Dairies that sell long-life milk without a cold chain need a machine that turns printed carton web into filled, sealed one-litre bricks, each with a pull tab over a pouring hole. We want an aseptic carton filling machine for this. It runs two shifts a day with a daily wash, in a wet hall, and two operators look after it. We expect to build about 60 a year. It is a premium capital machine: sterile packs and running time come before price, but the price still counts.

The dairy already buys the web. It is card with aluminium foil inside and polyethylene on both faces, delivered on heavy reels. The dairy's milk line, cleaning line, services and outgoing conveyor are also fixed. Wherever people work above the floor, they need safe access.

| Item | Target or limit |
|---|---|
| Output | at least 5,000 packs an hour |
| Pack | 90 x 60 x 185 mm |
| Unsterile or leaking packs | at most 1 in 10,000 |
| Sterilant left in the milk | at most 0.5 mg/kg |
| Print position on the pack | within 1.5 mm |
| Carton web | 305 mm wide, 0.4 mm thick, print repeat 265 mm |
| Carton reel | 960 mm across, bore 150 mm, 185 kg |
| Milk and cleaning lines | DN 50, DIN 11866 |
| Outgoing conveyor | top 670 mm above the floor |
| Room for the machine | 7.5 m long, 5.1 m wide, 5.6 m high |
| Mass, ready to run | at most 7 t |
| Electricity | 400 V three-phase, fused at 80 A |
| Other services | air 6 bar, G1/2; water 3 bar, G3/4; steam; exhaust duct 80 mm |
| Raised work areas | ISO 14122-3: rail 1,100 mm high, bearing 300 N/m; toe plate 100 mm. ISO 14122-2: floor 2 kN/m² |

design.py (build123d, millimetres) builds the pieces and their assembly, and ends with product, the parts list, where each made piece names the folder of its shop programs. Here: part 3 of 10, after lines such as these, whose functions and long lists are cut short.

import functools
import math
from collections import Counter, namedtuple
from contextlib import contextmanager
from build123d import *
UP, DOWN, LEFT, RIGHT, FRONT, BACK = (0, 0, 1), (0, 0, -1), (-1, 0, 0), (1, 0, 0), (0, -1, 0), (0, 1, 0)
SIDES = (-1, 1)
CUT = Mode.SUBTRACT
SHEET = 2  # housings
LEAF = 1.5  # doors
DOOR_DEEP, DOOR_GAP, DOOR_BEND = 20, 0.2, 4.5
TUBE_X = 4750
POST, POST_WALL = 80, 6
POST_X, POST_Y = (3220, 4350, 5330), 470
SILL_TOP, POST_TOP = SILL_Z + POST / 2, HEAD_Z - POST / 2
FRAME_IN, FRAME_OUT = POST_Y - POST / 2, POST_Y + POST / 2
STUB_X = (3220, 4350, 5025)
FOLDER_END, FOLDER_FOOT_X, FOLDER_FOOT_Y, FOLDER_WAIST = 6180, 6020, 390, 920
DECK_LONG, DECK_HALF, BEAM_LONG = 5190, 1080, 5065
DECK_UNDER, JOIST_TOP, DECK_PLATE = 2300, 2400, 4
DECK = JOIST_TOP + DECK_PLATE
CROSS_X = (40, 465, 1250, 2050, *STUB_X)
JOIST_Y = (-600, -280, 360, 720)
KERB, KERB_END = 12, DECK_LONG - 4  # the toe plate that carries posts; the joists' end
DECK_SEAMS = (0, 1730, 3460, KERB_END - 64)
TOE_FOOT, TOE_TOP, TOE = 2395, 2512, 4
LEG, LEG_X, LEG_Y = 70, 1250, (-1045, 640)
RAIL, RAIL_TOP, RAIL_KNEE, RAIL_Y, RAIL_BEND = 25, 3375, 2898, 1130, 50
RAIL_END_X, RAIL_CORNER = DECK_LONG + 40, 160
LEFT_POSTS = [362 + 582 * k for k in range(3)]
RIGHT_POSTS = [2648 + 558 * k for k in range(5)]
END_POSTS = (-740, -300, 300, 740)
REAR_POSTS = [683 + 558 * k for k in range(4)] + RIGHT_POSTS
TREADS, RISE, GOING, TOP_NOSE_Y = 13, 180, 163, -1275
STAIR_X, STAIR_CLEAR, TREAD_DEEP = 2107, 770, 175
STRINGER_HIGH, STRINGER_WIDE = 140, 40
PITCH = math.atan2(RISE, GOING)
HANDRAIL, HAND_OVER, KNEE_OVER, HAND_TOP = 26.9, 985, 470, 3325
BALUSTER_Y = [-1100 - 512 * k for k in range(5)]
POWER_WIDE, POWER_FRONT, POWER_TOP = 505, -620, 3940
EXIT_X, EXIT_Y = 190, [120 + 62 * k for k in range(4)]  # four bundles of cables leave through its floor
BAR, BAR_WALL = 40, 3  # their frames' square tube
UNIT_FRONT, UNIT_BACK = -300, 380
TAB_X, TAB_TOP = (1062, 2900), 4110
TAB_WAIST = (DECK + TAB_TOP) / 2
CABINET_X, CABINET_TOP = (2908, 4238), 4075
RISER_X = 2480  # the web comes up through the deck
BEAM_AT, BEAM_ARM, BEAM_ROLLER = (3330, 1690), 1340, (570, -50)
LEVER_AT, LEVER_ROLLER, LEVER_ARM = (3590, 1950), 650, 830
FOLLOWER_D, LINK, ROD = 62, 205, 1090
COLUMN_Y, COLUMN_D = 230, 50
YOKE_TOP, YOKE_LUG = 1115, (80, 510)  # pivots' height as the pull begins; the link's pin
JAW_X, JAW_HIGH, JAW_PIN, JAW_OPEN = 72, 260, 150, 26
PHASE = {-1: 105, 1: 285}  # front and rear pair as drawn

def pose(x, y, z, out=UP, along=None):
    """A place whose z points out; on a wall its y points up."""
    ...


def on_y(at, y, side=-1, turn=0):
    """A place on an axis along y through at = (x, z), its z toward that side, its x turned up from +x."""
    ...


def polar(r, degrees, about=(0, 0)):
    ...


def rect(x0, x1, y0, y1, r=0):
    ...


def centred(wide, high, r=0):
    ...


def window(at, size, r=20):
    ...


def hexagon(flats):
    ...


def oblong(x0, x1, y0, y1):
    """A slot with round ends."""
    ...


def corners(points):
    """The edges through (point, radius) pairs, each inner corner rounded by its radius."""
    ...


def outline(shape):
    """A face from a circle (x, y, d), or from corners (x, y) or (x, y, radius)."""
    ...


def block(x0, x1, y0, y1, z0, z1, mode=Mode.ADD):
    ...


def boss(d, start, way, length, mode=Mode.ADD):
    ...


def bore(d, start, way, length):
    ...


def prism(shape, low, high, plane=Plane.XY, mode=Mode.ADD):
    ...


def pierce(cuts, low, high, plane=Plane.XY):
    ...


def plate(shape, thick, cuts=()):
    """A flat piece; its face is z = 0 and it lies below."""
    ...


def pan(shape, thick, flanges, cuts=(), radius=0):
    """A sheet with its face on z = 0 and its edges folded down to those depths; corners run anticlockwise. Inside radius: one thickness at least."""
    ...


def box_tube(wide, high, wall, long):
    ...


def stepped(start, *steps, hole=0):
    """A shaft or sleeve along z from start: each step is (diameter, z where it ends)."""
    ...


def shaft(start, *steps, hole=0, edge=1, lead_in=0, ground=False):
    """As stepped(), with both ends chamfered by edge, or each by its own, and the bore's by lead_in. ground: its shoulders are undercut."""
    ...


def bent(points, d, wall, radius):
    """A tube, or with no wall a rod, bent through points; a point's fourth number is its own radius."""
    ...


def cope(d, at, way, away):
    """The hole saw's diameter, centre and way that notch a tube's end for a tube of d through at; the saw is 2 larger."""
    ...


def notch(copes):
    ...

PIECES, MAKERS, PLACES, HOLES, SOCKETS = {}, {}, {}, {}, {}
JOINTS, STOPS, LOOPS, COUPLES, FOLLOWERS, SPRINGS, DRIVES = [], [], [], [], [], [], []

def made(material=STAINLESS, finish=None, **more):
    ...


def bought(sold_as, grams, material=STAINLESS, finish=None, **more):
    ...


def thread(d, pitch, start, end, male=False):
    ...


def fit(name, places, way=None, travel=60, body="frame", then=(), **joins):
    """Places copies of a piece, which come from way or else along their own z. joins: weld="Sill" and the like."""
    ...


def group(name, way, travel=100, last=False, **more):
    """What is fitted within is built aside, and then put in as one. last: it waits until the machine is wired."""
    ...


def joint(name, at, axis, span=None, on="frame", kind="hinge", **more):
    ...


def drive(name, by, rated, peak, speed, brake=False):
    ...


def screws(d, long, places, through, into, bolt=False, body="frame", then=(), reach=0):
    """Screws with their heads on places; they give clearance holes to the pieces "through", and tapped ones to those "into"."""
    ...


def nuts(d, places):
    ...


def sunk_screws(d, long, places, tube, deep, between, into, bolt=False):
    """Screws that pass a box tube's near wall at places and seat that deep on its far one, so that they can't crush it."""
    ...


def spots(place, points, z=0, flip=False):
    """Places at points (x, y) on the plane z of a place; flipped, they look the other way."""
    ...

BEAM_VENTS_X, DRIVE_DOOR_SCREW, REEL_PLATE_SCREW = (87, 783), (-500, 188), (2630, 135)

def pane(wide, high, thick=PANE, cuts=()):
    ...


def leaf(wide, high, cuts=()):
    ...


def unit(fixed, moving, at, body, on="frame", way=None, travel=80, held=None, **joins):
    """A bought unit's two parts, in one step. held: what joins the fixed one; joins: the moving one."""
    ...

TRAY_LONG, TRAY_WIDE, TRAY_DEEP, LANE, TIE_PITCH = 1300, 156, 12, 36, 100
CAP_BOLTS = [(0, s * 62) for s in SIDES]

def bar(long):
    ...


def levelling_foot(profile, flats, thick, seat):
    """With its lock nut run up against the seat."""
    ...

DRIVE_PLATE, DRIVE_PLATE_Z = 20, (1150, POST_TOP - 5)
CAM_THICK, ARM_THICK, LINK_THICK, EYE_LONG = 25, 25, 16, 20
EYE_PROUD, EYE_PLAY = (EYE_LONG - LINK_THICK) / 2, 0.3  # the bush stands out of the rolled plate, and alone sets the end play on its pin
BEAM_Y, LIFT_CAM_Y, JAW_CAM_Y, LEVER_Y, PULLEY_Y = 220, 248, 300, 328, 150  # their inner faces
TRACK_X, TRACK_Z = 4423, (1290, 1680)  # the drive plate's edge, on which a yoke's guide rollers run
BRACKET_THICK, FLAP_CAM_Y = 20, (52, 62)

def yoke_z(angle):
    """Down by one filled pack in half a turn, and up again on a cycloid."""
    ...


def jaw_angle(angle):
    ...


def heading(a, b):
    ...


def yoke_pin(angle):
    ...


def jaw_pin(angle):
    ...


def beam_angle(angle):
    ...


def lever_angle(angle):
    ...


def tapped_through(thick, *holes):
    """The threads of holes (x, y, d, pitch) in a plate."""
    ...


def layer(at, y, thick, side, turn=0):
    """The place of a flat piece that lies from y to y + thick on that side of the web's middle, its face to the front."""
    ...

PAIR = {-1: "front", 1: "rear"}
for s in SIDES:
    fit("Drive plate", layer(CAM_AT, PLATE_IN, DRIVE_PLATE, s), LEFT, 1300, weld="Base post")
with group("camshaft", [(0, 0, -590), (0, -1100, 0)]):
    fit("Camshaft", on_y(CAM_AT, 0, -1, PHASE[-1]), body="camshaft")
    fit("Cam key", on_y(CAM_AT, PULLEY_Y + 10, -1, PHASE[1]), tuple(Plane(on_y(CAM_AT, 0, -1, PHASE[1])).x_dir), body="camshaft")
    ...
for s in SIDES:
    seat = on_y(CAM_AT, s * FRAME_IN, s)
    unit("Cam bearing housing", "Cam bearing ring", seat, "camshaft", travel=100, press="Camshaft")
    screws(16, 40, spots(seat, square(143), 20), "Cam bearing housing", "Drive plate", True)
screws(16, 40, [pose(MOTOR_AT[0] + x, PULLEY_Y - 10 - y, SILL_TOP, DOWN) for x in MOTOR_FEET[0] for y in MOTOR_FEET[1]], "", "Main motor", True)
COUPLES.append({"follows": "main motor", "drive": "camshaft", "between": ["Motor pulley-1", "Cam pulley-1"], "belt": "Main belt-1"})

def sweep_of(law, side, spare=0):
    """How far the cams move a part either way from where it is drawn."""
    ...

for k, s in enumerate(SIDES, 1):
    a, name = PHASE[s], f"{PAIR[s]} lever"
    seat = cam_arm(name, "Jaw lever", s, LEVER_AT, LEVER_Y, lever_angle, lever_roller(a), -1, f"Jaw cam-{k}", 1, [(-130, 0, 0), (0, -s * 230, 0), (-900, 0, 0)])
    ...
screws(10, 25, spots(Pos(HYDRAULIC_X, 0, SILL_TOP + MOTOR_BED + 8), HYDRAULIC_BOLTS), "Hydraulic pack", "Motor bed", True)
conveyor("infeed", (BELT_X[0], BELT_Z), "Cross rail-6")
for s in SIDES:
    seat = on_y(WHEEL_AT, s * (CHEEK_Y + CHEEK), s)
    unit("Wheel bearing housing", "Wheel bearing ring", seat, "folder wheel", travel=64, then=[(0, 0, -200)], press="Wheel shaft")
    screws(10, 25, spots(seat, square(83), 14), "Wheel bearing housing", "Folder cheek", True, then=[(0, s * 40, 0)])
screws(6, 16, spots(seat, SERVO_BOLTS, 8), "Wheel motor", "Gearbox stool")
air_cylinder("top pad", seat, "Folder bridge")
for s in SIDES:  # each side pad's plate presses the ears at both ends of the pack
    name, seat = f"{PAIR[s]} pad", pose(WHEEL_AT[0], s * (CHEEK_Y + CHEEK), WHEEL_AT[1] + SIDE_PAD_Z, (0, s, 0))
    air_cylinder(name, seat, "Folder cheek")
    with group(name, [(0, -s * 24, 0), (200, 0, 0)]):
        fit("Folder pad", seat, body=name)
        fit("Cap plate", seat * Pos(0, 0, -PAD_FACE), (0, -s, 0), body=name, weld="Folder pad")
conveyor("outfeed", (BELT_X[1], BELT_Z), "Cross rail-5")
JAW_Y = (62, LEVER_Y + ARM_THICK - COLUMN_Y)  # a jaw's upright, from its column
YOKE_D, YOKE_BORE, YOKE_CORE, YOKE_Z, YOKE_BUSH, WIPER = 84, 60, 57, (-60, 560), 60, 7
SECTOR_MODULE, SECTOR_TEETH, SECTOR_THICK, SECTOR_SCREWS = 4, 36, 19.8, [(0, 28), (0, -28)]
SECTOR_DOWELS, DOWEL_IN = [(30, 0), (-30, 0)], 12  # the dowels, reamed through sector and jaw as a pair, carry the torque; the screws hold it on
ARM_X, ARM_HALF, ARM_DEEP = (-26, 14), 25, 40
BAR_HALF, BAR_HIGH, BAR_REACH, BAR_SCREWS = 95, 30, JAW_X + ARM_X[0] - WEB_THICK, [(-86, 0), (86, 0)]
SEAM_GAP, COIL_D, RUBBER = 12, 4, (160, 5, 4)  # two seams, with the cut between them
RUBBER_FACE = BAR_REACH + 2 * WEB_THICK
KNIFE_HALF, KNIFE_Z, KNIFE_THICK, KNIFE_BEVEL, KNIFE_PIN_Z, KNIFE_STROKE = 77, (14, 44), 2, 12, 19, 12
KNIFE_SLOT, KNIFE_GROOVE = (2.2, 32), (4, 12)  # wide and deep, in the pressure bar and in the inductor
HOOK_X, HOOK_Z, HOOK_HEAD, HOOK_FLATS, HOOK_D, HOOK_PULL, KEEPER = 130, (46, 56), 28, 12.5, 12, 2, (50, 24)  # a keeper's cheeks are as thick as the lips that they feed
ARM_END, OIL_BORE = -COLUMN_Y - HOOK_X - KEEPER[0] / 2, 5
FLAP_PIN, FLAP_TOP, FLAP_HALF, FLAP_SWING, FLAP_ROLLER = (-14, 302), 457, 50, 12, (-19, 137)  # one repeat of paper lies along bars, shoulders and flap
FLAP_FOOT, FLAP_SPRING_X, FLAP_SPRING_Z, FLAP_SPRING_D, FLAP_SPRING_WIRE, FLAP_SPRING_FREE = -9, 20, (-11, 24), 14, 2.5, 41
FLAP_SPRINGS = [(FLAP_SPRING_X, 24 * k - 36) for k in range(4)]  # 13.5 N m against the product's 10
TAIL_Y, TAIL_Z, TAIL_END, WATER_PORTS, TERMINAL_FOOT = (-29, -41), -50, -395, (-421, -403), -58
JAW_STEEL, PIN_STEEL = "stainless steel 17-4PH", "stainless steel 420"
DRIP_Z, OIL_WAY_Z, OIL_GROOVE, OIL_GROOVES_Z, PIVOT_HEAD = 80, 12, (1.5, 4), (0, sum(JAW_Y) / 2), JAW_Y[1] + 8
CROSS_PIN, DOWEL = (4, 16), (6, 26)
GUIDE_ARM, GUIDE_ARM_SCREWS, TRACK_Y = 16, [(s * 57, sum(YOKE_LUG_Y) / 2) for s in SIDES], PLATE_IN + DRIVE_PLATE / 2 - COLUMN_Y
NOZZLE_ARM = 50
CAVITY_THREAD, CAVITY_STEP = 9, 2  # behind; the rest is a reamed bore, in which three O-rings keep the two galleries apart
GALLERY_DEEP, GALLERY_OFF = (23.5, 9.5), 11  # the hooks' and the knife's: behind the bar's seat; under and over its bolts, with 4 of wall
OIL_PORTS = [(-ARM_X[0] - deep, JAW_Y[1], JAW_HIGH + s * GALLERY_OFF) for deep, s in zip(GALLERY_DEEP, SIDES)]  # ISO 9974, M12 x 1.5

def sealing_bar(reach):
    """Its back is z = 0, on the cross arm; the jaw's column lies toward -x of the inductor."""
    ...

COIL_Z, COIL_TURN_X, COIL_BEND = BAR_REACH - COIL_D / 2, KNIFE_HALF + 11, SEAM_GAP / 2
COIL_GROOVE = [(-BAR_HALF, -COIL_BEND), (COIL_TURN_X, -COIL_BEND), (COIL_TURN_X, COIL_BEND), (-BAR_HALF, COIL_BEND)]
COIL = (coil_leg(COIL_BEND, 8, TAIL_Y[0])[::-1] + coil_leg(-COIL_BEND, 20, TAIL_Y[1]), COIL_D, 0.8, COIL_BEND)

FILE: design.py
@made("PEEK", "#8a7a5c plastic")
def make_inductor():
    with BuildPart() as part:
        sealing_bar(BAR_REACH)
        pierce([oblong(-KNIFE_HALF - 3, KNIFE_HALF + 3, -KNIFE_GROOVE[0] / 2, KNIFE_GROOVE[0] / 2)], BAR_REACH - KNIFE_GROOVE[1], BAR_REACH)
        bed = Plane((*COIL_GROOVE[0], COIL_Z), BACK, RIGHT) * outline(oblong(-COIL_D / 2, COIL_D / 2, -COIL_D / 2, 2 * COIL_D))
        sweep(bed, Wire(corners([(Vector(x, y, COIL_Z), COIL_BEND) for x, y in COIL_GROOVE])), mode=CUT)
    return part.part


@made("copper")
def make_inductor_coil():
    """One turn of tube, with the cooling water inside; its field heats the carton's foil along both seams."""
    return bent(*COIL)


TERMINAL_SCREWS, TERMINAL_MOUTH = [(-322, -10), (-342, -10)], TAIL_END + 10
WATER_BORES = [
    passage
    for x, y in zip(WATER_PORTS, TAIL_Y)
    for passage in ((COIL_D + 0.1, (TERMINAL_MOUTH, y, TAIL_Z), LEFT, TERMINAL_MOUTH - x), (5, (x, TERMINAL_FOOT, TAIL_Z), BACK, y - TERMINAL_FOOT + 3))
]


@made("PEEK", "#8a7a5c plastic", threads=[thread(10, 1, (x, TERMINAL_FOOT, TAIL_Z), (x, TERMINAL_FOOT + 9, TAIL_Z)) for x in WATER_PORTS])
def make_coil_terminal():
    """It holds the coil's tails off the jaw, and joins them to the hoses."""
    with BuildPart() as part:
        prism([(-312, 0, 4), (-432, 0, 4), (-432, TERMINAL_FOOT, 4), (TERMINAL_MOUTH, TERMINAL_FOOT, 4), (TERMINAL_MOUTH, -20, 5.5), (-312, -20, 4)], 2 * TAIL_Z + ARM_DEEP, -ARM_DEEP)
        for passage in WATER_BORES:
            bore(*passage)
    return part.part


@bought("potted ferrite matching transformer 530 kHz, 2.5 kW pulsed, 12 : 1, with coaxial lead and two solder lugs", 260, "PBT-GF30", "black plastic")
def make_jaw_transformer():
    """It is bonded to the terminal's back; each lug reaches one of the coil's tails."""
    back = 2 * TAIL_Z + ARM_DEEP
    with BuildPart() as part:
        prism(rect(-424, -376, TERMINAL_FOOT + 6, -4, 4), back - 28, back)
        for y in TAIL_Y:
            block(TERMINAL_MOUTH + 4, TERMINAL_MOUTH + 24, y - 3, y + 3, back, TAIL_Z)
            bore(4.05, (TERMINAL_MOUTH, y, TAIL_Z), RIGHT, 30)
    return part.part


@made("stainless steel 316")
def make_pressure_bar():
    with BuildPart() as part:
        sealing_bar(BAR_REACH - 0.6)
        block(-BAR_HALF, BAR_HALF, -KNIFE_SLOT[0] / 2, KNIFE_SLOT[0] / 2, BAR_REACH - KNIFE_SLOT[1], BAR_REACH, CUT)
        pierce([rect(-BAR_HALF, BAR_HALF, (s * SEAM_GAP - RUBBER[1]) / 2, (s * SEAM_GAP + RUBBER[1]) / 2) for s in SIDES], RUBBER_FACE - RUBBER[2], BAR_REACH)
        bore(CROSS_PIN[1] + 2, (0, 0, 0), UP, 37)
        bore(5, (0, -BAR_HIGH / 2, KNIFE_PIN_Z), BACK, BAR_HIGH)  # to drive the knife's pin in and out
    return part.part


@made("rubber PU", "#c98a2b plastic")
def make_pressure_rubber():
    return plate(centred(*RUBBER[:2]), RUBBER[2])


@made(PIN_STEEL)
def make_knife():
    half, heel = KNIFE_THICK / 2, KNIFE_Z[1] - KNIFE_THICK / 2 / math.tan(math.radians(KNIFE_BEVEL))
    with BuildPart() as part:
        prism([(KNIFE_Z[0], -half), (heel, -half), (KNIFE_Z[1], 0), (heel, half), (KNIFE_Z[0], half)], -KNIFE_HALF, KNIFE_HALF, Plane.YZ)
        pierce([(0, KNIFE_PIN_Z, CROSS_PIN[0] + 0.2)], -half, half)
    return part.part


@bought("ISO2338 4x16", 1.6)
def make_knife_pin():
    """It also pins a hook, and plugs a yoke's oil way."""
    return stepped(0, CROSS_PIN)


KNIFE_CYLINDER = "cartridge hydraulic cylinder 16 x 12, M24 x 1.5, spring return, 90 bar, with three O-rings, fed at its front groove"
HOOK_CYLINDER = "cartridge hydraulic swing clamp cylinder M30 x 1.5, 3.4 kN at 90 bar, spring return, with three O-rings, fed at its rear groove, rod with socket and cross hole"


def cartridge(d, flats, rod):
    """Screwed into the cross arm from behind; a groove lies in each gallery. One feeds it, and the other only lets the oil pass."""
    ring, land = d - CAVITY_STEP, d - CAVITY_STEP - 0.1
    seals = [step for deep in GALLERY_DEEP for step in ((land, -deep - 6.5), (ring, -deep - 4.5), (land, -deep - OIL_BORE / 2), (d - 5, OIL_BORE / 2 - deep))]
    with BuildPart() as part:
        add(stepped(-ARM_DEEP, (d, CAVITY_THREAD - 1 - ARM_DEEP), *seals, (land, -5), (ring, -3), (land, 0)))
        prism(hexagon(flats), -ARM_DEEP - 10, -ARM_DEEP)
        bore(rod + 0.1, (0, 0, 0), DOWN, 37)
    return part.part


@bought(KNIFE_CYLINDER, 150, threads=[thread(24, 1.5, (0, 0, -ARM_DEEP), (0, 0, CAVITY_THREAD - 1 - ARM_DEEP), True)])
def make_knife_cylinder():
    return cartridge(24, 27, 10)


@bought(KNIFE_CYLINDER, 35)
def make_knife_piston():
    with BuildPart() as part:
        add(stepped(-37, (10, KNIFE_PIN_Z + 5)))
        block(-5, 5, -KNIFE_SLOT[0] / 2, KNIFE_SLOT[0] / 2, *KNIFE_Z, CUT)  # the blade floats in the fork, and the pressure bar guides it
        bore(CROSS_PIN[0], (0, -5, KNIFE_PIN_Z), BACK, 10)
    return part.part


@bought(HOOK_CYLINDER, 240, threads=[thread(30, 1.5, (0, 0, -ARM_DEEP), (0, 0, CAVITY_THREAD - 1 - ARM_DEEP), True)])
def make_hook_cylinder():
    return cartridge(30, 36, 16)


HOOK_SPIGOT, HOOK_SEAT, HOOK_PIN_Z = (10, 18), 24, 15


@bought(HOOK_CYLINDER, 80)
def make_hook_rod():
    with BuildPart() as part:
        add(stepped(-35, (16, HOOK_SEAT)))
        bore(HOOK_SPIGOT[0], (0, 0, HOOK_SEAT), DOWN, HOOK_SPIGOT[1] + 1)
        bore(CROSS_PIN[0], (0, -8, HOOK_PIN_Z), BACK, 16)
    return part.part


def hook_blank():
    return shaft(HOOK_SEAT - HOOK_SPIGOT[1], (HOOK_SPIGOT[0] - 0.03, HOOK_SEAT), (HOOK_D, HOOK_Z[0]), (HOOK_HEAD, HOOK_Z[1]))


@made(JAW_STEEL)
def make_jaw_hook():
    """Its head passes the keeper upright, then turns a quarter and pulls the jaws together. The cross pin, in line with the flats, times it on its rod."""
    with BuildPart() as part:
        add(hook_blank())
        for s in SIDES:
            block(s * HOOK_FLATS / 2, s * HOOK_HEAD, -HOOK_HEAD, HOOK_HEAD, *HOOK_Z, CUT)
        bore(CROSS_PIN[0], (0, -HOOK_D / 2, HOOK_PIN_Z), BACK, HOOK_D)
    return part.part


SUPPORT_HALF, SUPPORT_FOOT, EAR_TOP, FLAP_POCKET = 62, JAW_HIGH + ARM_HALF - FLAP_PIN[1], 9, -22


@made()
def make_flap_support():
    with BuildPart() as part:
        block(ARM_X[0] - FLAP_PIN[0], ARM_X[1] - FLAP_PIN[0] + 2, -SUPPORT_HALF, SUPPORT_HALF, SUPPORT_FOOT, FLAP_FOOT)
        for s in SIDES:
            block(ARM_X[0] - FLAP_PIN[0], 10, s * (FLAP_HALF + 0.3), s * SUPPORT_HALF, FLAP_FOOT, EAR_TOP)
        bore(8, (0, -SUPPORT_HALF, 0), BACK, 2 * SUPPORT_HALF)
        pierce([(*at, FLAP_SPRING_D + 0.5) for at in FLAP_SPRINGS], FLAP_SPRING_Z[0], FLAP_FOOT)
    return part.part


def flap_casting():
    """Its foot stops it shut and its heel open; the springs lift its tail."""
    top, tail = FLAP_TOP - FLAP_PIN[1], FLAP_SPRING_Z[1] - 2
    side = [(-56, top, 3), (-56, 30, 10), (-12, FLAP_FOOT), (0, FLAP_FOOT), (9, -7.2), (9, tail, 3), (30, tail, 1), (30, tail + 9, 3), (-6, tail + 9, 5), (-10, top, 8)]
    with BuildPart() as part:
        prism(side, -FLAP_HALF, FLAP_HALF, Plane.XZ)
        pierce([rect(-70, -28, -45, 45, 3)], FLAP_FOOT, top)  # half of the pack, 90 x 60
        pierce([rect(y, y + 40, 40, FLAP_ROLLER[1] - 16, 8) for y in (-44, 4)], FLAP_POCKET, 0, Plane.YZ)
        fillet(part.faces().filter_by(Plane.YZ).filter_by_position(Axis.X, FLAP_POCKET - 0.1, FLAP_POCKET + 0.1).edges(), 2)
    return part.part


@made("stainless steel 316", threads=[thread(6, 1, *((FLAP_ROLLER[0], s * y, FLAP_ROLLER[1]) for y in (FLAP_HALF, FLAP_HALF - 18))) for s in SIDES])
def make_volume_flap():
    with BuildPart() as part:
        add(flap_casting())
        bore(8.1, (0, -FLAP_HALF, 0), BACK, 2 * FLAP_HALF)
        pierce([(*at, FLAP_SPRING_D + 0.5) for at in FLAP_SPRINGS], FLAP_SPRING_Z[1] - 3, FLAP_SPRING_Z[1])
        for s in SIDES:
            bore(6, (FLAP_ROLLER[0], s * FLAP_HALF, FLAP_ROLLER[1]), (0, -s, 0), 18)
    return part.part


@made(PIN_STEEL)
def make_flap_pin():
    return shaft(-SUPPORT_HALF, (8.03, SUPPORT_HALF), edge=0.6)


@made()
def make_flap_spring():
    return stepped(0, (FLAP_SPRING_D, FLAP_SPRING_Z[1] - FLAP_SPRING_Z[0]), hole=FLAP_SPRING_D - 2 * FLAP_SPRING_WIRE)


FLAP_FOLLOWER = "stainless stud cam follower KR 16, needle bearing, stud M6"


@bought(FLAP_FOLLOWER, 8, "stainless steel 440C", threads=[thread(6, 1, (0, 0, 0), (0, 0, -16), True)])
def make_flap_roller_stud():
    return stepped(-16, (6, 0), (12, 0.6), (8, 11.8), (12, 12.4))


@bought(FLAP_FOLLOWER, 11, "stainless steel 440C")
def make_flap_roller():
    return stepped(0.7, (16, 11.7), hole=8.1)


FLAP_CAM_SCREWS, MARK_TAP = [(s * 42, -BRACKET_THICK / 2) for s in SIDES], (0, -38, 18, 1)


@made(PIN_STEEL, threads=tapped_through(FLAP_CAM_Y[1] - FLAP_CAM_Y[0], MARK_TAP))
def make_flap_cam():
    """It hangs beside the tube and holds a pair's flaps apart until the jaws have pinched it."""
    side = [(56, 0, 4), (56, -500, 60), (27, -575, 8)]
    return plate([(s * x, z, r) for s in SIDES for x, z, r in side[::-s]], FLAP_CAM_Y[1] - FLAP_CAM_Y[0], [oblong(-28, 28, -450, -60), MARK_TAP[:3]])


ELBOW_OUT, ELBOW_DOWN, ELBOW_TURN = 56, 40, 10  # the knife's is turned to pass the hooks'


@bought("hydraulic swivel elbow M12 x 1.5, long neck, for hose DN 6, 250 bar", 140, threads=[thread(12, 1.5, (0, 0, 0), (0, 0, -12), True)])
def make_oil_elbow():
    with BuildPart() as part:
        add(stepped(-12, (12, 0), (16, ELBOW_OUT + 10)))
        prism(hexagon(17), 0, 8)
        boss(15, (0, 0, ELBOW_OUT), FRONT, ELBOW_DOWN)
        bore(6, (0, 0, -12), UP, ELBOW_OUT + 16)
        bore(OIL_BORE, (0, 0, ELBOW_OUT), FRONT, ELBOW_DOWN)
    return part.part


HOOKS = {s: [f"{PAIR[s]} hook {k}" for k in (1, 2)] for s in SIDES}


def sealing_tools(name, seat):
    fit("Inductor", seat, body=name)
    screws(8, 60, spots(seat, BAR_SCREWS, -ARM_DEEP, True), "Sealing jaw", "Inductor", True, name)
    fit("Inductor coil", seat, [tuple(Plane(seat).z_dir * 5), tuple(Plane(seat).x_dir * -2), tuple(Plane(seat).y_dir * -40), tuple(Plane(seat).z_dir * -150)], body=name, glue="Inductor")
    fit("Coil terminal", seat, tuple(-Plane(seat).x_dir), body=name, glue="Inductor coil")
    screws(6, 30, spots(seat, TERMINAL_SCREWS, 2 * TAIL_Z + ARM_DEEP, True), "Coil terminal", "Sealing jaw", body=name)
    fit("Jaw transformer", seat, tuple(-Plane(seat).z_dir), 20, name, glue="Coil terminal", solder="Inductor coil")


def cutting_tools(name, seat, side):
    knife, behind = f"{PAIR[side]} knife", tuple(-Plane(seat).z_dir)
    fit("Pressure bar", seat, body=name)
    screws(8, 60, spots(seat, BAR_SCREWS, -ARM_DEEP, True), "Cutting jaw", "Pressure bar", True, name)
    fit("Pressure rubber", spots(seat, [(0, s * SEAM_GAP / 2) for s in SIDES], RUBBER_FACE), body=name, glue="Pressure bar")
    drive(knife, unit("Knife cylinder", "Knife piston", seat, knife, name, behind), 1500, 1800, 400)
    fit("Knife", seat * pose(0, 0, 0, FRONT), tuple(Plane(seat).z_dir), body=knife)
    fit("Knife pin", seat * pose(0, -CROSS_PIN[1] / 2, KNIFE_PIN_Z, BACK), travel=30, body=knife, press="Knife piston")
    joint(knife, seat.position, Plane(seat).z_dir, (0, KNIFE_STROKE), name, "slide")
    for hook, at in zip(HOOKS[side], spots(seat, [(s * HOOK_X, 0) for s in SIDES])):
        drive(hook, unit("Hook cylinder", "Hook rod", at, hook, name, behind), 4.3, 4.8, 3000)
        fit("Jaw hook", at, body=hook)
        fit("Knife pin", at * pose(0, -CROSS_PIN[1] / 2, HOOK_PIN_Z, BACK), travel=30, body=hook, press="Hook rod, Jaw hook")
        joint(hook, at.position, behind, (0, 90), name, "screw", pitch=4 * HOOK_PULL)

def jaw_half(side, yoke, hand, angle):
    piece, on = "Sealing jaw" if hand > 0 else "Cutting jaw", f"{PAIR[side]} yoke"
    name, at = f"{PAIR[side]} {piece.lower()}", yoke * Pos(hand * JAW_X, 0, 0) * Rot(0, hand * angle, 0)
    flap, hinge = name.replace("jaw", "flap"), at * pose(hand * FLAP_PIN[0], -COLUMN_Y, FLAP_PIN[1], UP, (hand, 0, 0))
    joint(name, at.position, Plane(yoke).y_dir * hand, (-angle - 0.5, JAW_OPEN - angle + 0.5), on)
    with group(name, tuple(Plane(yoke).x_dir * hand), 300):
        fit(piece, at, body=name)
        fit("Jaw bush", at * pose(0, 0, 0, BACK), travel=70, body=name, press=piece)
        sector = at * on_y((0, 0), JAW_Y[0] - SECTOR_THICK, -1, 195 if hand > 0 else -10)
        fit("Jaw sector", sector, travel=30, body=name)
        screws(8, 25, spots(sector, SECTOR_SCREWS, -9), "Jaw sector", piece, body=name)
        HOLES[piece].extend((hole, DOWEL[0], DOWEL_IN + 3, False) for hole in spots(sector, SECTOR_DOWELS, -SECTOR_THICK))
        fit("Roller pin", spots(sector, SECTOR_DOWELS, DOWEL[1] / 2 - SECTOR_THICK - DOWEL_IN), travel=40, body=name, press=f"{piece}, Jaw sector")
        seat = at * pose(hand * ARM_X[0], -COLUMN_Y, JAW_HIGH, (-hand, 0, 0))
        if hand > 0:
            sealing_tools(name, seat)
        else:
            cutting_tools(name, seat, side)
            for k, inlet in enumerate(OIL_PORTS):
                fit("Oil elbow", at * pose(*inlet, BACK) * Rot(Z=-ELBOW_TURN * k), body=name)
        fit("Flap support", hinge, body=name)
        screws(6, 16, spots(hinge, [(20, -55), (20, 55)], FLAP_FOOT), "Flap support", piece, body=name)
        for x, y in FLAP_SPRINGS:
            ends = [tuple((hinge * Pos(x, y, z)).position) for z in FLAP_SPRING_Z]
            SPRINGS.append({"copy": fit("Flap spring", hinge * Pos(x, y, FLAP_SPRING_Z[0]), body=name)[0], "from": [name, ends[0]], "to": [flap, ends[1]]})
        fit("Volume flap", hinge, body=flap)
        fit("Flap pin", hinge * pose(0, 0, 0, FRONT), travel=130, body=name, press="Flap support")
        seat = hinge * pose(FLAP_ROLLER[0], hand * FLAP_HALF, FLAP_ROLLER[1], (0, hand, 0))
        roller = unit("Flap roller stud", "Flap roller", seat, f"{flap} roller", flap, travel=30)[1]
    fit("Jaw pivot", yoke * pose(hand * JAW_X, 0, 0, BACK), travel=180, body=on, press="Yoke")
    screws(6, 12, [yoke * pose(hand * JAW_X, PIVOT_HEAD, 0, BACK)], "", "Jaw pivot", True, on)  # it plugs the oil bore
    joint(flap, hinge.position, Plane(hinge).y_dir, (0, FLAP_SWING), name)
    joint(f"{flap} roller", seat.position, Plane(seat).z_dir, on=flap)
    FOLLOWERS.append({"joint": flap, "between": [roller, f"Flap cam-{1 + (side > 0)}"], "toward": -1})


def yoke_guide(side, z):
    body, top = f"{PAIR[side]} yoke", z + YOKE_LUG[1] + 26 + GUIDE_ARM
    seats = [pose(TRACK_X + 2, side * (COLUMN_Y + TRACK_Y + s * (DRIVE_PLATE + FOLLOWER_D + 0.1) / 2), top - GUIDE_ARM - NOZZLE_ARM, LEFT, UP) for s in (1, -1)]
    with group(f"{body} guide", (0, side, 0), 400):
        fit("Guide arm", pose(TUBE_X, side * COLUMN_Y, top - GUIDE_ARM * (side < 0), (0, 0, side)), body=body)
        fit("Nozzle arm", seats, DOWN, body=body, weld="Guide arm")
        unit("Follower stud", "Follower roller", seats[0], f"{body} roller 1", body)
    screws(12, 40, [Pos(TUBE_X + x, side * (COLUMN_Y + y), top) for x, y in GUIDE_ARM_SCREWS], "Guide arm", "Yoke", body=body)
    unit("Follower stud", "Follower roller", seats[1], f"{body} roller 2", body, [(-26, 0, 0), (0, -side * 100, 0)])
    for k, seat in enumerate(seats, 1):
        joint(f"{body} roller {k}", seat.position, LEFT, on=body)


for k, s in enumerate(SIDES):
    a, pair = PHASE[s], PAIR[s]
    yoke = pose(TUBE_X, s * COLUMN_Y, yoke_z(a), UP, (s, 0, 0))
    joint(f"{pair} yoke", yoke.position, UP, sweep_of(yoke_z, s, 5), kind="slide")
    with group(f"{pair} jaw unit", (0, s, 0), 700):
        fit("Yoke", yoke, body=f"{pair} yoke")
        for piece in ("Yoke bush", "Wiper"):
            fit(piece, [yoke * Pos(0, 0, YOKE_Z[1]), yoke * pose(0, 0, YOKE_Z[0], DOWN)], travel=80, body=f"{pair} yoke", press="Yoke")
        fit("Knife pin", [yoke * pose(a * (JAW_X + 16), 0, OIL_WAY_Z, (a, 0, 0)) for a in SIDES], travel=20, body=f"{pair} yoke", press="Yoke")
        for hand in (1, -1):
            jaw_half(s, yoke, hand, jaw_angle(a))
        fit("Jaw column", pose(TUBE_X, s * COLUMN_Y, SILL_TOP, UP, (s, 0, 0)), travel=1300)
    screws(16, 40, [Pos(TUBE_X, s * COLUMN_Y, POST_TOP)], "Column bracket", "Jaw column", True)
    sunk_screws(16, 40, [pose(TUBE_X, s * COLUMN_Y, SILL_TOP - POST, DOWN)], "Cross rail", POST - POST_WALL, "", "Jaw column", True)
    yoke_guide(s, yoke_z(a))
    led, geared = [f"{pair} sealing jaw", f"{pair} cutting jaw"][::-s]
    COUPLES.append({"follows": geared, "drive": led, "ratio": 1, "between": [f"Jaw sector-{2 * k + 2}", f"Jaw sector-{2 * k + 1}"][::-s]})
    for name, piece, arm, start, end, last, y, side in (
        (f"{pair} link", "Yoke link", f"{pair} beam", polar(BEAM_ARM, beam_angle(a), BEAM_AT), yoke_pin(a), f"{pair} yoke", BEAM_Y, -1),
        (f"{pair} rod", "Jaw rod", f"{pair} lever", polar(LEVER_ARM, lever_angle(a), LEVER_AT), jaw_pin(a), led, LEVER_Y + ARM_THICK, 1),
    ):
        eyes = [layer(at, y + side * EYE_PLAY / 2, side * EYE_LONG, s, heading(start, end)) for at in (start, end)]
        fit(piece, eyes[0] * Pos(0, 0, -EYE_PROUD), (0, s * side, 0), 30, name, [(0, 0, -100), (2800, 0, 0)] * (side > 0))
        fit("Eye bush", eyes, (0, s * side, 0), 30, name, press=piece)
        for at, body in ((start, arm), (end, last)):
            fit("Link pin", on_y(at, s * y, s * side), travel=84 if side < 0 else 44, body=body)
        joint(name, (start[0], s * y, start[1]), FRONT, on=arm)
        LOOPS.append({"between": [name, last], "at": (end[0], s * y, end[1]), "axis": FRONT})
for s in SIDES:
    seat = pose(TUBE_X, s * FLAP_CAM_Y[0], POST_TOP, (0, -s, 0))
    fit("Flap cam", seat, travel=30, then=[(400, 0, 0)])
    screws(8, 25, spots(seat, FLAP_CAM_SCREWS), "Flap cam", "Column bracket")
DRIVE_TRAY, FOLDER_TRAY = (fit("Cable tray", pose(x, FRAME_IN - TRAY_DEEP, 382, FRONT), [(0, -85, 0), (FOLDER_END + 20 - x, 0, 0)], weld="Base post, Cable tray")[0] for x in (3200, 3200 + TRAY_LONG))


# ---------------------------------------------------------------- platform and legs

LEG_FOOT, BRACE_RUN = 85, 330
BEAM_WIDE, CROSS_HIGH, JOIST = 50, 60, 40
TAB_RISER, TOWER_RISER, BUS_RISER, BOX_RISER = (1880, 276), (3080, 312), (3060, 215), (2394, -218)  # slots for cables


@made()
def make_deck_cross_beam():
    return box_tube(80, CROSS_HIGH, 6, 2 * (DECK_HALF - BEAM_WIDE))


@made()
def make_deck_beam():
    return box_tube(BEAM_WIDE, JOIST_TOP - DECK_UNDER, 4, BEAM_LONG)


@made()
def make_deck_joist():
    return box_tube(JOIST, JOIST, 4, DECK_LONG - TOE)


@made()
def make_leg():
    return box_tube(LEG, LEG, 3, DECK_UNDER - 10 - LEG_FOOT)


@bought("levelling foot M30 with lock nut, base 80, 20 kN", 1200, threads=[thread(30, 3.5, (0, 0, LEG_FOOT - 20), (0, 0, 120), True)])
def make_leg_foot():
    return levelling_foot([(0, 0), (40, 0), (40, 12), (18, 30), (18, 40), (15, 40), (15, 120), (0, 120)], 46, 12, LEG_FOOT - 20)


@made()
def make_knee_brace():
    long = BRACE_RUN * math.sqrt(2)
    with BuildPart() as part:
        with Locations((0, 0, -30)):
            add(box_tube(50, 50, 3, long + 60))
        split(bisect_by=Plane((0, 0, 0), z_dir=(0, 1, 1)))
        split(bisect_by=Plane((0, 0, long), z_dir=(0, 1, -1)))
    return part.part


def toe_plate(long):
    return plate(rect(0, long, 0, TOE_TOP - TOE_FOOT), TOE)


STAIR_EDGES = [STAIR_X + s * (STAIR_CLEAR / 2 + STRINGER_WIDE) for s in SIDES]
TOE_LONG = STAIR_EDGES[0] - 2


@made()
def make_left_toe_plate():
    return toe_plate(TOE_LONG)


@made()
def make_right_toe_plate():
    """A flat bar, welded on the beam from both sides: a post's 162 N m bend it with 30 N/mm2."""
    return plate(rect(0, KERB_END - STAIR_EDGES[1] - 2, 0, TOE_TOP - JOIST_TOP), KERB)


@made()
def make_short_toe_plate():
    return toe_plate(2 * DECK_HALF - TOE_LONG)


SKIRT_X, SKIRT_HIGH, SKIRT_END = (3065, 5147), 228, 540


@made()
def make_skirt():
    long = SKIRT_X[1] - SKIRT_X[0]
    with BuildPart() as part:
        add(pan([(-SHEET, 0), (-SHEET, -SKIRT_HIGH), (long, -SKIRT_HIGH), (long, -85), (BEAM_LONG - SKIRT_X[0], 0)], SHEET, (SKIRT_END, 120, 40, 0, 0)))
        pierce([[(-60, -SKIRT_END), (-SKIRT_HIGH, -240), (-SKIRT_HIGH, -SKIRT_END)]], -SHEET, 0, Plane.YZ)
    return part.part


def deck_plate(k, cuts=()):
    notches = [rect(STAIR_EDGES[1] - DECK_SEAMS[k] - 4, DECK_LONG, -DECK_HALF - KERB, KERB - DECK_HALF, 5)] * (k > 0)
    return plate(rect(0, DECK_SEAMS[k + 1] - DECK_SEAMS[k] - 2, 1 - DECK_HALF, DECK_HALF - 1), DECK_PLATE, [*cuts, *notches])


@made()
def make_left_deck_plate():
    return deck_plate(0, [oblong(EXIT_X - 30, EXIT_X + 30, EXIT_Y[0] - 30, EXIT_Y[-1] + 30)])


@made()
def make_middle_deck_plate():
    x = RISER_X - DECK_SEAMS[1]
    risers = [window((at[0] - DECK_SEAMS[1], at[1]), (90, 36), 16) for at in (TAB_RISER, TOWER_RISER, BUS_RISER, BOX_RISER)]
    return deck_plate(1, [rect(x - 30, x + 30, -180, 180, 10), *risers])


@made()
def make_right_deck_plate():
    return deck_plate(2, [(TUBE_X - DECK_SEAMS[2] - 1, 0, 180)])


fit("Deck cross beam", [pose(x, DECK_HALF - BEAM_WIDE, DECK_UNDER + CROSS_HIGH / 2, FRONT) for x in STUB_X], UP)
screws(10, 25, [pose(x, s * (POST_Y + d), DECK_UNDER - 10, DOWN) for x in STUB_X for s in SIDES for _, d in CAP_BOLTS], "Cap plate", "Deck cross beam", True)
for s in SIDES:
    fit("Deck beam", pose(0, s * (DECK_HALF - BEAM_WIDE / 2), (DECK_UNDER + JOIST_TOP) / 2, RIGHT), (0, s, 0), weld="Deck cross beam")
HOLES.setdefault("Deck beam", []).extend((pose(x, -DECK_HALF, (DECK_UNDER + JOIST_TOP) / 2, FRONT), 11, 6, False) for x in BEAM_VENTS_X)
fit("Deck cross beam", [pose(x, DECK_HALF - BEAM_WIDE, DECK_UNDER + CROSS_HIGH / 2, FRONT) for x in CROSS_X[:4]], UP, 120, weld="Deck beam")
fit("Deck joist", [pose(0, y, JOIST_TOP - JOIST / 2, RIGHT) for y in JOIST_Y], UP, weld="Deck cross beam")
LEG_HEADS = [pose(LEG_X, LEG_Y[0], DECK_UNDER, UP, BACK), pose(LEG_X, LEG_Y[1], DECK_UNDER)]
fit("Cap plate", LEG_HEADS, DOWN)
screws(10, 25, [at for head in LEG_HEADS for at in spots(head, CAP_BOLTS, -10, True)], "Cap plate", "Deck beam, Deck cross beam", True)
fit("Leg", [Pos(LEG_X, y, LEG_FOOT) for y in LEG_Y], DOWN, weld="Cap plate")
fit("Foot plate", [Pos(LEG_X, y, LEG_FOOT) for y in LEG_Y], DOWN, weld="Leg")
fit("Leg foot", [Pos(LEG_X, y, 0) for y in LEG_Y], DOWN)
fit("Knee brace", [pose(LEG_X, y - s * LEG / 2, DECK_UNDER - BRACE_RUN, (0, -s * 0.5**0.5, 0.5**0.5), (-s, 0, 0)) for s, y in zip(SIDES, LEG_Y)], LEFT, 100, weld="Leg, Deck cross beam")
fit("Head rail", pose(LEG_X + POST / 2, LEG_Y[1], DECK_UNDER - POST / 2, RIGHT), DOWN, weld="Deck cross beam, Cap plate")
fit("Deck cross beam", pose(KERB_END - CROSS_HIGH / 2, DECK_HALF - BEAM_WIDE, JOIST_TOP + POST / 2, FRONT, UP), UP, weld="Deck joist")  # it leads the end posts' moment into the joists
fit("Left toe plate", pose(0, -DECK_HALF - TOE, TOE_FOOT, FRONT), weld="Deck beam")
fit("Right toe plate", pose(STAIR_EDGES[1] + 2, -DECK_HALF - TOE, JOIST_TOP, FRONT), weld="Deck beam")
fit("Left toe plate", [pose(DECK_LONG - (TOE_LONG + 2) * k, DECK_HALF + TOE, TOE_FOOT, BACK) for k in range(3)], weld="Deck beam")
for name, y in (("Left toe plate", -DECK_HALF), ("Short toe plate", TOE_LONG - DECK_HALF)):
    fit(name, pose(DECK_LONG, y, TOE_FOOT, RIGHT), weld="Deck joist, Deck cross beam, Right toe plate, Left toe plate")
fit("Short toe plate", pose(-TOE, DECK_HALF - TOE_LONG - TOE, TOE_FOOT, LEFT), weld="Left toe plate, Deck joist")
fit("Skirt", pose(SKIRT_X[0], 6 - DECK_HALF, DECK_UNDER, FRONT), DOWN, weld="Deck beam")
for k, name in enumerate(("Left deck plate", "Middle deck plate", "Right deck plate")):
    fit(name, Pos(DECK_SEAMS[k] + 1, 0, DECK), travel=130)
    screws(6, 12, [Pos(DECK_SEAMS[k] + x, s * (DECK_HALF - BEAM_WIDE / 2), DECK) for x in (620, 1550) for s in SIDES], name, "Deck beam", True)


# ---------------------------------------------------------------- guardrails: polished tube, notched and TIG-welded

POST_PLATE, RAIL_WALL, FOOT_WALL = 6, 2, 5
BEAM_POST_Z, TOE_POST_Z = 2358, 2455
RAIL_GAP = RAIL_TOP - RAIL_KNEE


FOOT_COPES = [cope(RAIL, (0, 0, 0), RIGHT, UP)]
UPPER_COPES = [cope(RAIL, (0, 0, 0), RIGHT, DOWN), cope(RAIL, (0, 0, RAIL_GAP), RIGHT, UP)]


def foot_tube(z, seat):
    """A post from the knee rail down, bent in at height z to a seat that stands so far off the deck's edge."""
    return [(0, 0, -4), (0, 0, z - RAIL_KNEE), (0, RAIL_Y - DECK_HALF - seat, z - RAIL_KNEE)], RAIL, FOOT_WALL, 1.5 * RAIL


BEAM_POST, TOE_POST = foot_tube(BEAM_POST_Z, POST_PLATE), foot_tube(TOE_POST_Z, TOE + POST_PLATE)


def rail_foot(tube):
    with BuildPart() as part:
        add(bent(*tube))
        notch(FOOT_COPES)
    return part.part


@made()
def make_post_plate():
    return plate(centred(84, 76, 5), POST_PLATE)


@made()
def make_beam_post():
    return rail_foot(BEAM_POST)


@made()
def make_toe_post():
    return rail_foot(TOE_POST)


@made()
def make_upper_post():
    with BuildPart() as part:
        add(stepped(4, (RAIL, RAIL_GAP - 4), hole=RAIL - 2 * RAIL_WALL))
        notch(UPPER_COPES)
    return part.part


LEFT_RAIL_X, RIGHT_RAIL_X, REAR_RAIL_X = (20, 1595), 2584, (POWER_WIDE + 25, 2510)
LEFT_RAIL = [(0, RAIL_Y + POWER_FRONT - 1, 0), (0, 0, 0), (LEFT_RAIL_X[1] - LEFT_RAIL_X[0], 0, 0)]
RIGHT_RAIL = [(0, RAIL_Y, 0), (0, 0, 0, RAIL_CORNER), (RIGHT_RAIL_X - RAIL_END_X, 0, 0)]
REAR_RAIL = [(0, 0, RAIL_GAP / 2), (0, 0, 0), (REAR_RAIL_X[1] - REAR_RAIL_X[0], 0, 0)]  # it closes the deck's edge up to the power cabinet


def rail_tube(path, turn):
    """Top and knee rail turn toward each other at their free ends, and are butt-welded there."""
    return [*path, (path[-1][0], 0, turn * RAIL_GAP / 2)], RAIL, RAIL_WALL, RAIL_BEND


@made()
def make_left_knee_rail():
    return bent(*rail_tube(LEFT_RAIL, 1))


@made()
def make_left_top_rail():
    return bent(*rail_tube(LEFT_RAIL, -1))


@made()
def make_right_knee_rail():
    return bent(*rail_tube(RIGHT_RAIL, 1))


@made()
def make_right_top_rail():
    return bent(*rail_tube(RIGHT_RAIL, -1))


@made()
def make_rear_rail():
    return bent(*rail_tube(REAR_RAIL, 1))


SUPPLY_D, SUPPLY_Y, SUPPLY_Z, SUPPLY_OFF, SUPPLY_LONG = 53, (-960, -870), (2862, 2796), 46, 1730


@bought("hinged stainless pipe clamp DN 50, with a weld saddle for tube 25", 110)
def make_pipe_hanger():
    with BuildPart() as part:
        block(0, SUPPLY_OFF, -8, 8, -10, 10)
        boss(SUPPLY_D + 6, (SUPPLY_OFF, -10, 0), BACK, 20)
        bore(SUPPLY_D, (SUPPLY_OFF, -10, 0), BACK, 20)
        bore(RAIL, (0, 0, -10), UP, 20)
    return part.part


POST_PLATES = [pose(x, -DECK_HALF - POST_PLATE, BEAM_POST_Z - 4, FRONT) for x in LEFT_POSTS] + [pose(x, -DECK_HALF - TOE - POST_PLATE, TOE_POST_Z - 4, FRONT) for x in RIGHT_POSTS]
POST_PLATES += [pose(x, DECK_HALF + POST_PLATE, BEAM_POST_Z - 4, BACK) for x in REAR_POSTS]
FRONT_POSTS = [Pos(x, -RAIL_Y, RAIL_KNEE) for x in LEFT_POSTS + RIGHT_POSTS]
FAR_POSTS, BACK_POSTS = [pose(RAIL_END_X, y, RAIL_KNEE, UP, BACK) for y in END_POSTS], [pose(x, RAIL_Y, RAIL_KNEE, UP, LEFT) for x in REAR_POSTS]
fit("Post plate", POST_PLATES)
screws(8, 16, [at for seat in POST_PLATES for at in spots(seat, [(a * 28, b * 22) for a in SIDES for b in SIDES])], "Post plate", "Deck beam, Right toe plate", True)
fit("Beam post", FRONT_POSTS[:3], FRONT, weld="Post plate")
fit("Toe post", FRONT_POSTS[3:], FRONT, weld="Post plate")
fit("Toe post", FAR_POSTS, UP, 100, weld="Left toe plate, Short toe plate")
fit("Beam post", BACK_POSTS, BACK, weld="Post plate")
for level, other, way, z, posts in (("knee", "top", UP, RAIL_KNEE, "Beam post, Toe post"), ("top", "knee", DOWN, RAIL_TOP, "Upper post")):
    fit(f"Left {level} rail", Pos(LEFT_RAIL_X[0], -RAIL_Y, z), weld=f"{posts}, Left {other} rail")
    fit(f"Right {level} rail", Pos(RAIL_END_X, -RAIL_Y, z), weld=f"{posts}, Right {other} rail")
    fit(f"Right {other} rail", pose(RAIL_END_X, RAIL_Y, z, DOWN), UP, weld=f"{posts}, Right {level} rail")
    fit("Rear rail", pose(REAR_RAIL_X[0], RAIL_Y, z, way), UP, weld=f"{posts}, Rear rail")
    if level == "knee":
        fit("Upper post", FRONT_POSTS + FAR_POSTS + BACK_POSTS, weld="Left knee rail, Right knee rail, Right top rail, Rear rail")
fit("Pipe hanger", [Pos(RAIL_END_X, y, z) for y in END_POSTS[::3] for z in SUPPLY_Z], RIGHT, weld="Toe post")


# ---------------------------------------------------------------- stair

BLASTED = "bead-blasted aluminium"
SLOPE = (0, math.cos(PITCH), math.sin(PITCH))
PLUMB, LEVEL = Vector(0, -SLOPE[1], SLOPE[2]), Vector(0, SLOPE[2], SLOPE[1])  # in a piece whose z runs up the slope
STAIR_HEAD_Y, STAIR_SOLE = -DECK_HALF - 8, 6
STRINGER_DROP = 100  # its middle under the treads' noses
BRACKET, BRACKET_BOLTS = 6, ([(80, -112), (80, -212)], [(16, -42), (16, -142)])  # the pair of holes that the post leaves free
HAND_X = [edge + s * (BRACKET + HANDRAIL / 2) for s, edge in zip(SIDES, STAIR_EDGES)]


def nose_z(y):
    """The height of the line through the treads' noses."""
    return TREADS * RISE + (y - TOP_NOSE_Y) * RISE / GOING


STAIR_FOOT_Y = TOP_NOSE_Y + (STAIR_SOLE + STRINGER_DROP - TREADS * RISE) * GOING / RISE


@made("aluminium 6063-T6", BLASTED)
def make_stringer():
    long = (STAIR_HEAD_Y - STAIR_FOOT_Y) / math.cos(PITCH)
    with BuildPart() as part:
        with Locations((0, 0, -100)):
            add(box_tube(STRINGER_WIDE, STRINGER_HIGH, 4, long + 200))
        split(bisect_by=Plane((0, 0, 0), z_dir=PLUMB))
        split(bisect_by=Plane((0, 0, long), z_dir=-LEVEL))
        split(bisect_by=Plane(PLUMB * (TOE_TOP - STAIR_SOLE), z_dir=-PLUMB))
    return part.part


@made("aluminium 5083", BLASTED)
def make_stair_head_plate():
    return plate(centred(STAIR_EDGES[1] - STAIR_EDGES[0], DECK - DECK_UNDER), 8)


@made("aluminium 5083", BLASTED)
def make_stair_sole():
    return plate(centred(80, 280, 8), STAIR_SOLE, [(0, s * 120, 11) for s in SIDES])


TREAD_SLOT, TREAD_SLOT_X, TREAD_ROW, TREAD_HOLE_X = (9, 38), range(-340, 341, 20), 42, range(-330, 331, 60)
TREAD_THICK, TREAD_BOLTS, TREAD_BOLT_DROP = 4, (-60, 45), 30
TREAD_AT = [(TOP_NOSE_Y - GOING * (TREADS - k) + TREAD_DEEP / 2, RISE * k) for k in range(1, TREADS + 1)]
BRACKET_Y, BRACKET_DROP = BALUSTER_Y[0] + 1, 26


@made("aluminium 5052-H32", BLASTED)
def make_tread():
    wide, long = TREAD_SLOT
    slots = [rect(x - wide / 2, x + wide / 2, s * TREAD_ROW - long / 2, s * TREAD_ROW + long / 2) for x in TREAD_SLOT_X for s in SIDES]
    return pan(centred(STAIR_CLEAR, TREAD_DEEP), TREAD_THICK, (32, 46, 32, 46), slots + [(x, 0, wide) for x in TREAD_HOLE_X], 5)


@made()
def make_baluster_bracket():
    wide, high = 96, 150
    fall = wide * RISE / GOING
    bolt = (BRACKET_Y - TREAD_AT[-1][0] - TREAD_BOLTS[1], TREAD_AT[-1][1] - TREAD_BOLT_DROP - nose_z(BRACKET_Y) + BRACKET_DROP, 20)  # a notch for a tread's bolt
    return plate([(0, 0), (0, -high), (wide, -high - fall), (wide, -fall)], BRACKET, [bolt])


BALUSTER_UNDER = 130  # a post's end under the noses
BALUSTER_COPES = [cope(HANDRAIL, (0, 0, HAND_OVER), SLOPE, (0, -SLOPE[2], SLOPE[1]))]
KNEE_LONG = (BALUSTER_Y[0] - BALUSTER_Y[1]) / math.cos(PITCH)
KNEE_ENDS = ((0, LEVEL), (KNEE_LONG, -LEVEL))
KNEE_COPES = [cope(HANDRAIL, (0, 0, z), tuple(PLUMB), -way) for z, way in KNEE_ENDS]


@made()
def make_baluster():
    with BuildPart() as part:
        add(stepped(-BALUSTER_UNDER, (HANDRAIL, HAND_OVER + 15), hole=HANDRAIL - 2 * FOOT_WALL))
        split(bisect_by=Plane((0, 0, HAND_OVER - 8), z_dir=(0, SLOPE[2], -SLOPE[1])))
        notch(BALUSTER_COPES)
    return part.part


def handrail_tube():
    top, foot = BALUSTER_Y[0], BALUSTER_Y[-1]
    crest, fall = HAND_TOP - nose_z(top), nose_z(foot) - nose_z(top)
    path = [(0, -BALUSTER_UNDER), (0, crest), ((crest - HAND_OVER) * GOING / RISE, crest), (foot - top, fall + HAND_OVER), (foot - top, fall - BALUSTER_UNDER)]
    return [(0, y, z) for y, z in path], HANDRAIL, RAIL_WALL, 2.5 * HANDRAIL


@made()
def make_handrail():
    return bent(*handrail_tube())


@made()
def make_stair_knee_rail():
    with BuildPart() as part:
        add(stepped(-10, (RAIL, KNEE_LONG + 10), hole=RAIL - 2 * RAIL_WALL))
        for z, way in KNEE_ENDS:
            split(bisect_by=Plane(Vector(0, 0, z) + way * 5, z_dir=way))
        notch(KNEE_COPES)
    return part.part


fit("Stair head plate", pose(STAIR_X, STAIR_HEAD_Y, (DECK + DECK_UNDER) / 2, FRONT))
screws(10, 25, [pose(STAIR_X + x, STAIR_HEAD_Y, DECK_UNDER + z, FRONT) for x in (-350, 0, 350) for z in (20, 80)], "Stair head plate", "Deck beam", True)
STRINGER_X = [STAIR_X + s * (STAIR_CLEAR + STRINGER_WIDE) / 2 for s in SIDES]
fit("Stringer", [pose(x, STAIR_FOOT_Y, STAIR_SOLE, SLOPE, RIGHT) for x in STRINGER_X], FRONT, weld="Stair head plate")
fit("Stair sole", [Pos(x, STAIR_FOOT_Y, STAIR_SOLE) for x in STRINGER_X], FRONT, 300, weld="Stringer")
fit("Tread", [Pos(STAIR_X, y, z) for y, z in TREAD_AT], FRONT, 250)
heads = [pose(x, y + d, z - TREAD_BOLT_DROP, (s, 0, 0)) for s, x in zip(SIDES, STAIR_EDGES) for y, z in TREAD_AT for d in TREAD_BOLTS]
screws(8, 60, heads, "Stringer, Tread", "", True)
nuts(8, [at * pose(0, 0, -STRINGER_WIDE - TREAD_THICK, DOWN) for at in heads])
for s, edge in zip(SIDES, STAIR_EDGES):
    brackets = [pose(edge - BRACKET * (s < 0), y, nose_z(y) - BRACKET_DROP, LEFT) for y in (BRACKET_Y - 3 * GOING * k for k in range(5))]
    fit("Baluster bracket", brackets, (s, 0, 0))
    screws(8, 16, [at for k, seat in enumerate(brackets) for at in spots(seat, BRACKET_BOLTS[k > 2], -BRACKET * (s > 0), s > 0)], "Baluster bracket", "Stringer", True)
fit("Baluster", [Pos(x, y, nose_z(y)) for x in HAND_X for y in BALUSTER_Y[1:4]], travel=200, weld="Baluster bracket")
for rails in (BALUSTER_Y[1::2], BALUSTER_Y[2::2]):
    fit("Stair knee rail", [pose(x, y, nose_z(y) + KNEE_OVER, SLOPE, RIGHT) for x in HAND_X for y in rails], UP, 600, weld="Baluster")
fit("Handrail", [Pos(x, BALUSTER_Y[0], nose_z(BALUSTER_Y[0])) for x in HAND_X], UP, 700)
HANDRAIL_WELDS = [[other, f"Handrail-{1 + k}", "weld"] for k in range(2) for other in (f"Stair knee rail-{1 + 2 * k}", f"Stair knee rail-{6 + 2 * k}", f"Baluster bracket-{1 + 5 * k}", f"Baluster bracket-{5 + 5 * k}")]


# ---------------------------------------------------------------- pull-tab unit and cabinet: frames and fixed sheets

UNIT_Y = (UNIT_FRONT + BAR / 2, UNIT_BACK - BAR / 2)
UNIT_DEEP, UNIT_MID = UNIT_BACK - UNIT_FRONT, (UNIT_BACK + UNIT_FRONT) / 2
TAB_POST_X = (TAB_X[0] + BAR / 2, TAB_X[1] - BAR / 2)
CABINET_POST_X = (CABINET_X[0] + BAR / 2, CABINET_X[1] - BAR / 2)
END_DOOR, END_HANDLE, END_OPENING = (480, 1050), (205, 10), (100, 540, 50, 1060)
END_SPLIT_Z, CROSSING_Z = 3570, 3940  # the end door's head; the web crosses into the cabinet


@made()
def make_tab_rail():
    return bar(TAB_X[1] - TAB_X[0] - 2 * BAR)


@made()
def make_tab_post():
    return bar(TAB_TOP - DECK)


@made()
def make_tab_mullion():
    return bar(TAB_WAIST - DECK - 1.5 * BAR)


@made()
def make_tab_roof():
    return pan(centred(TAB_X[1] - TAB_X[0] - 12, UNIT_DEEP - 12), LEAF, 14, radius=DOOR_BEND)


@made()
def make_tab_end_frame():
    return leaf(UNIT_DEEP - 30, 490, [centred(UNIT_DEEP - 130, 410, 20)])


@made("PC", "clear")
def make_tab_end_pane():
    return pane(UNIT_DEEP - 130, 410)


fit("Tab rail", [pose(TAB_X[0] + BAR, y, DECK + BAR / 2, RIGHT) for y in UNIT_Y], UP)
sunk_screws(8, 25, [Pos(x, y, DECK + BAR) for x in (1200, 2760) for y in UNIT_Y], "Tab rail", BAR - BAR_WALL, "Left deck plate, Middle deck plate", "Deck joist")
for s, x in zip(SIDES, TAB_POST_X):
    fit("Tab post", [Pos(x, y, DECK) for y in UNIT_Y], weld="Tab rail")
    fit("Unit tie", [pose(x, UNIT_BACK - BAR, z, FRONT) for z in (DECK + BAR / 2, TAB_TOP - BAR / 2, *[END_SPLIT_Z] * (s < 0))], (s, 0, 0), weld="Tab post")
fit("Tab mullion", [Pos(x, UNIT_Y[0], DECK + BAR) for x in (1720, 2498)], weld="Tab rail")
fit("Tab rail", pose(TAB_X[0] + BAR, UNIT_Y[0], TAB_WAIST, RIGHT), FRONT, weld="Tab post, Tab mullion")
fit("Tab mullion", Pos(1976, UNIT_Y[0], TAB_WAIST + BAR / 2), weld="Tab rail")
fit("Tab rail", [pose(TAB_X[0] + BAR, y, TAB_TOP - BAR / 2, RIGHT) for y in UNIT_Y], UP, weld="Tab post")
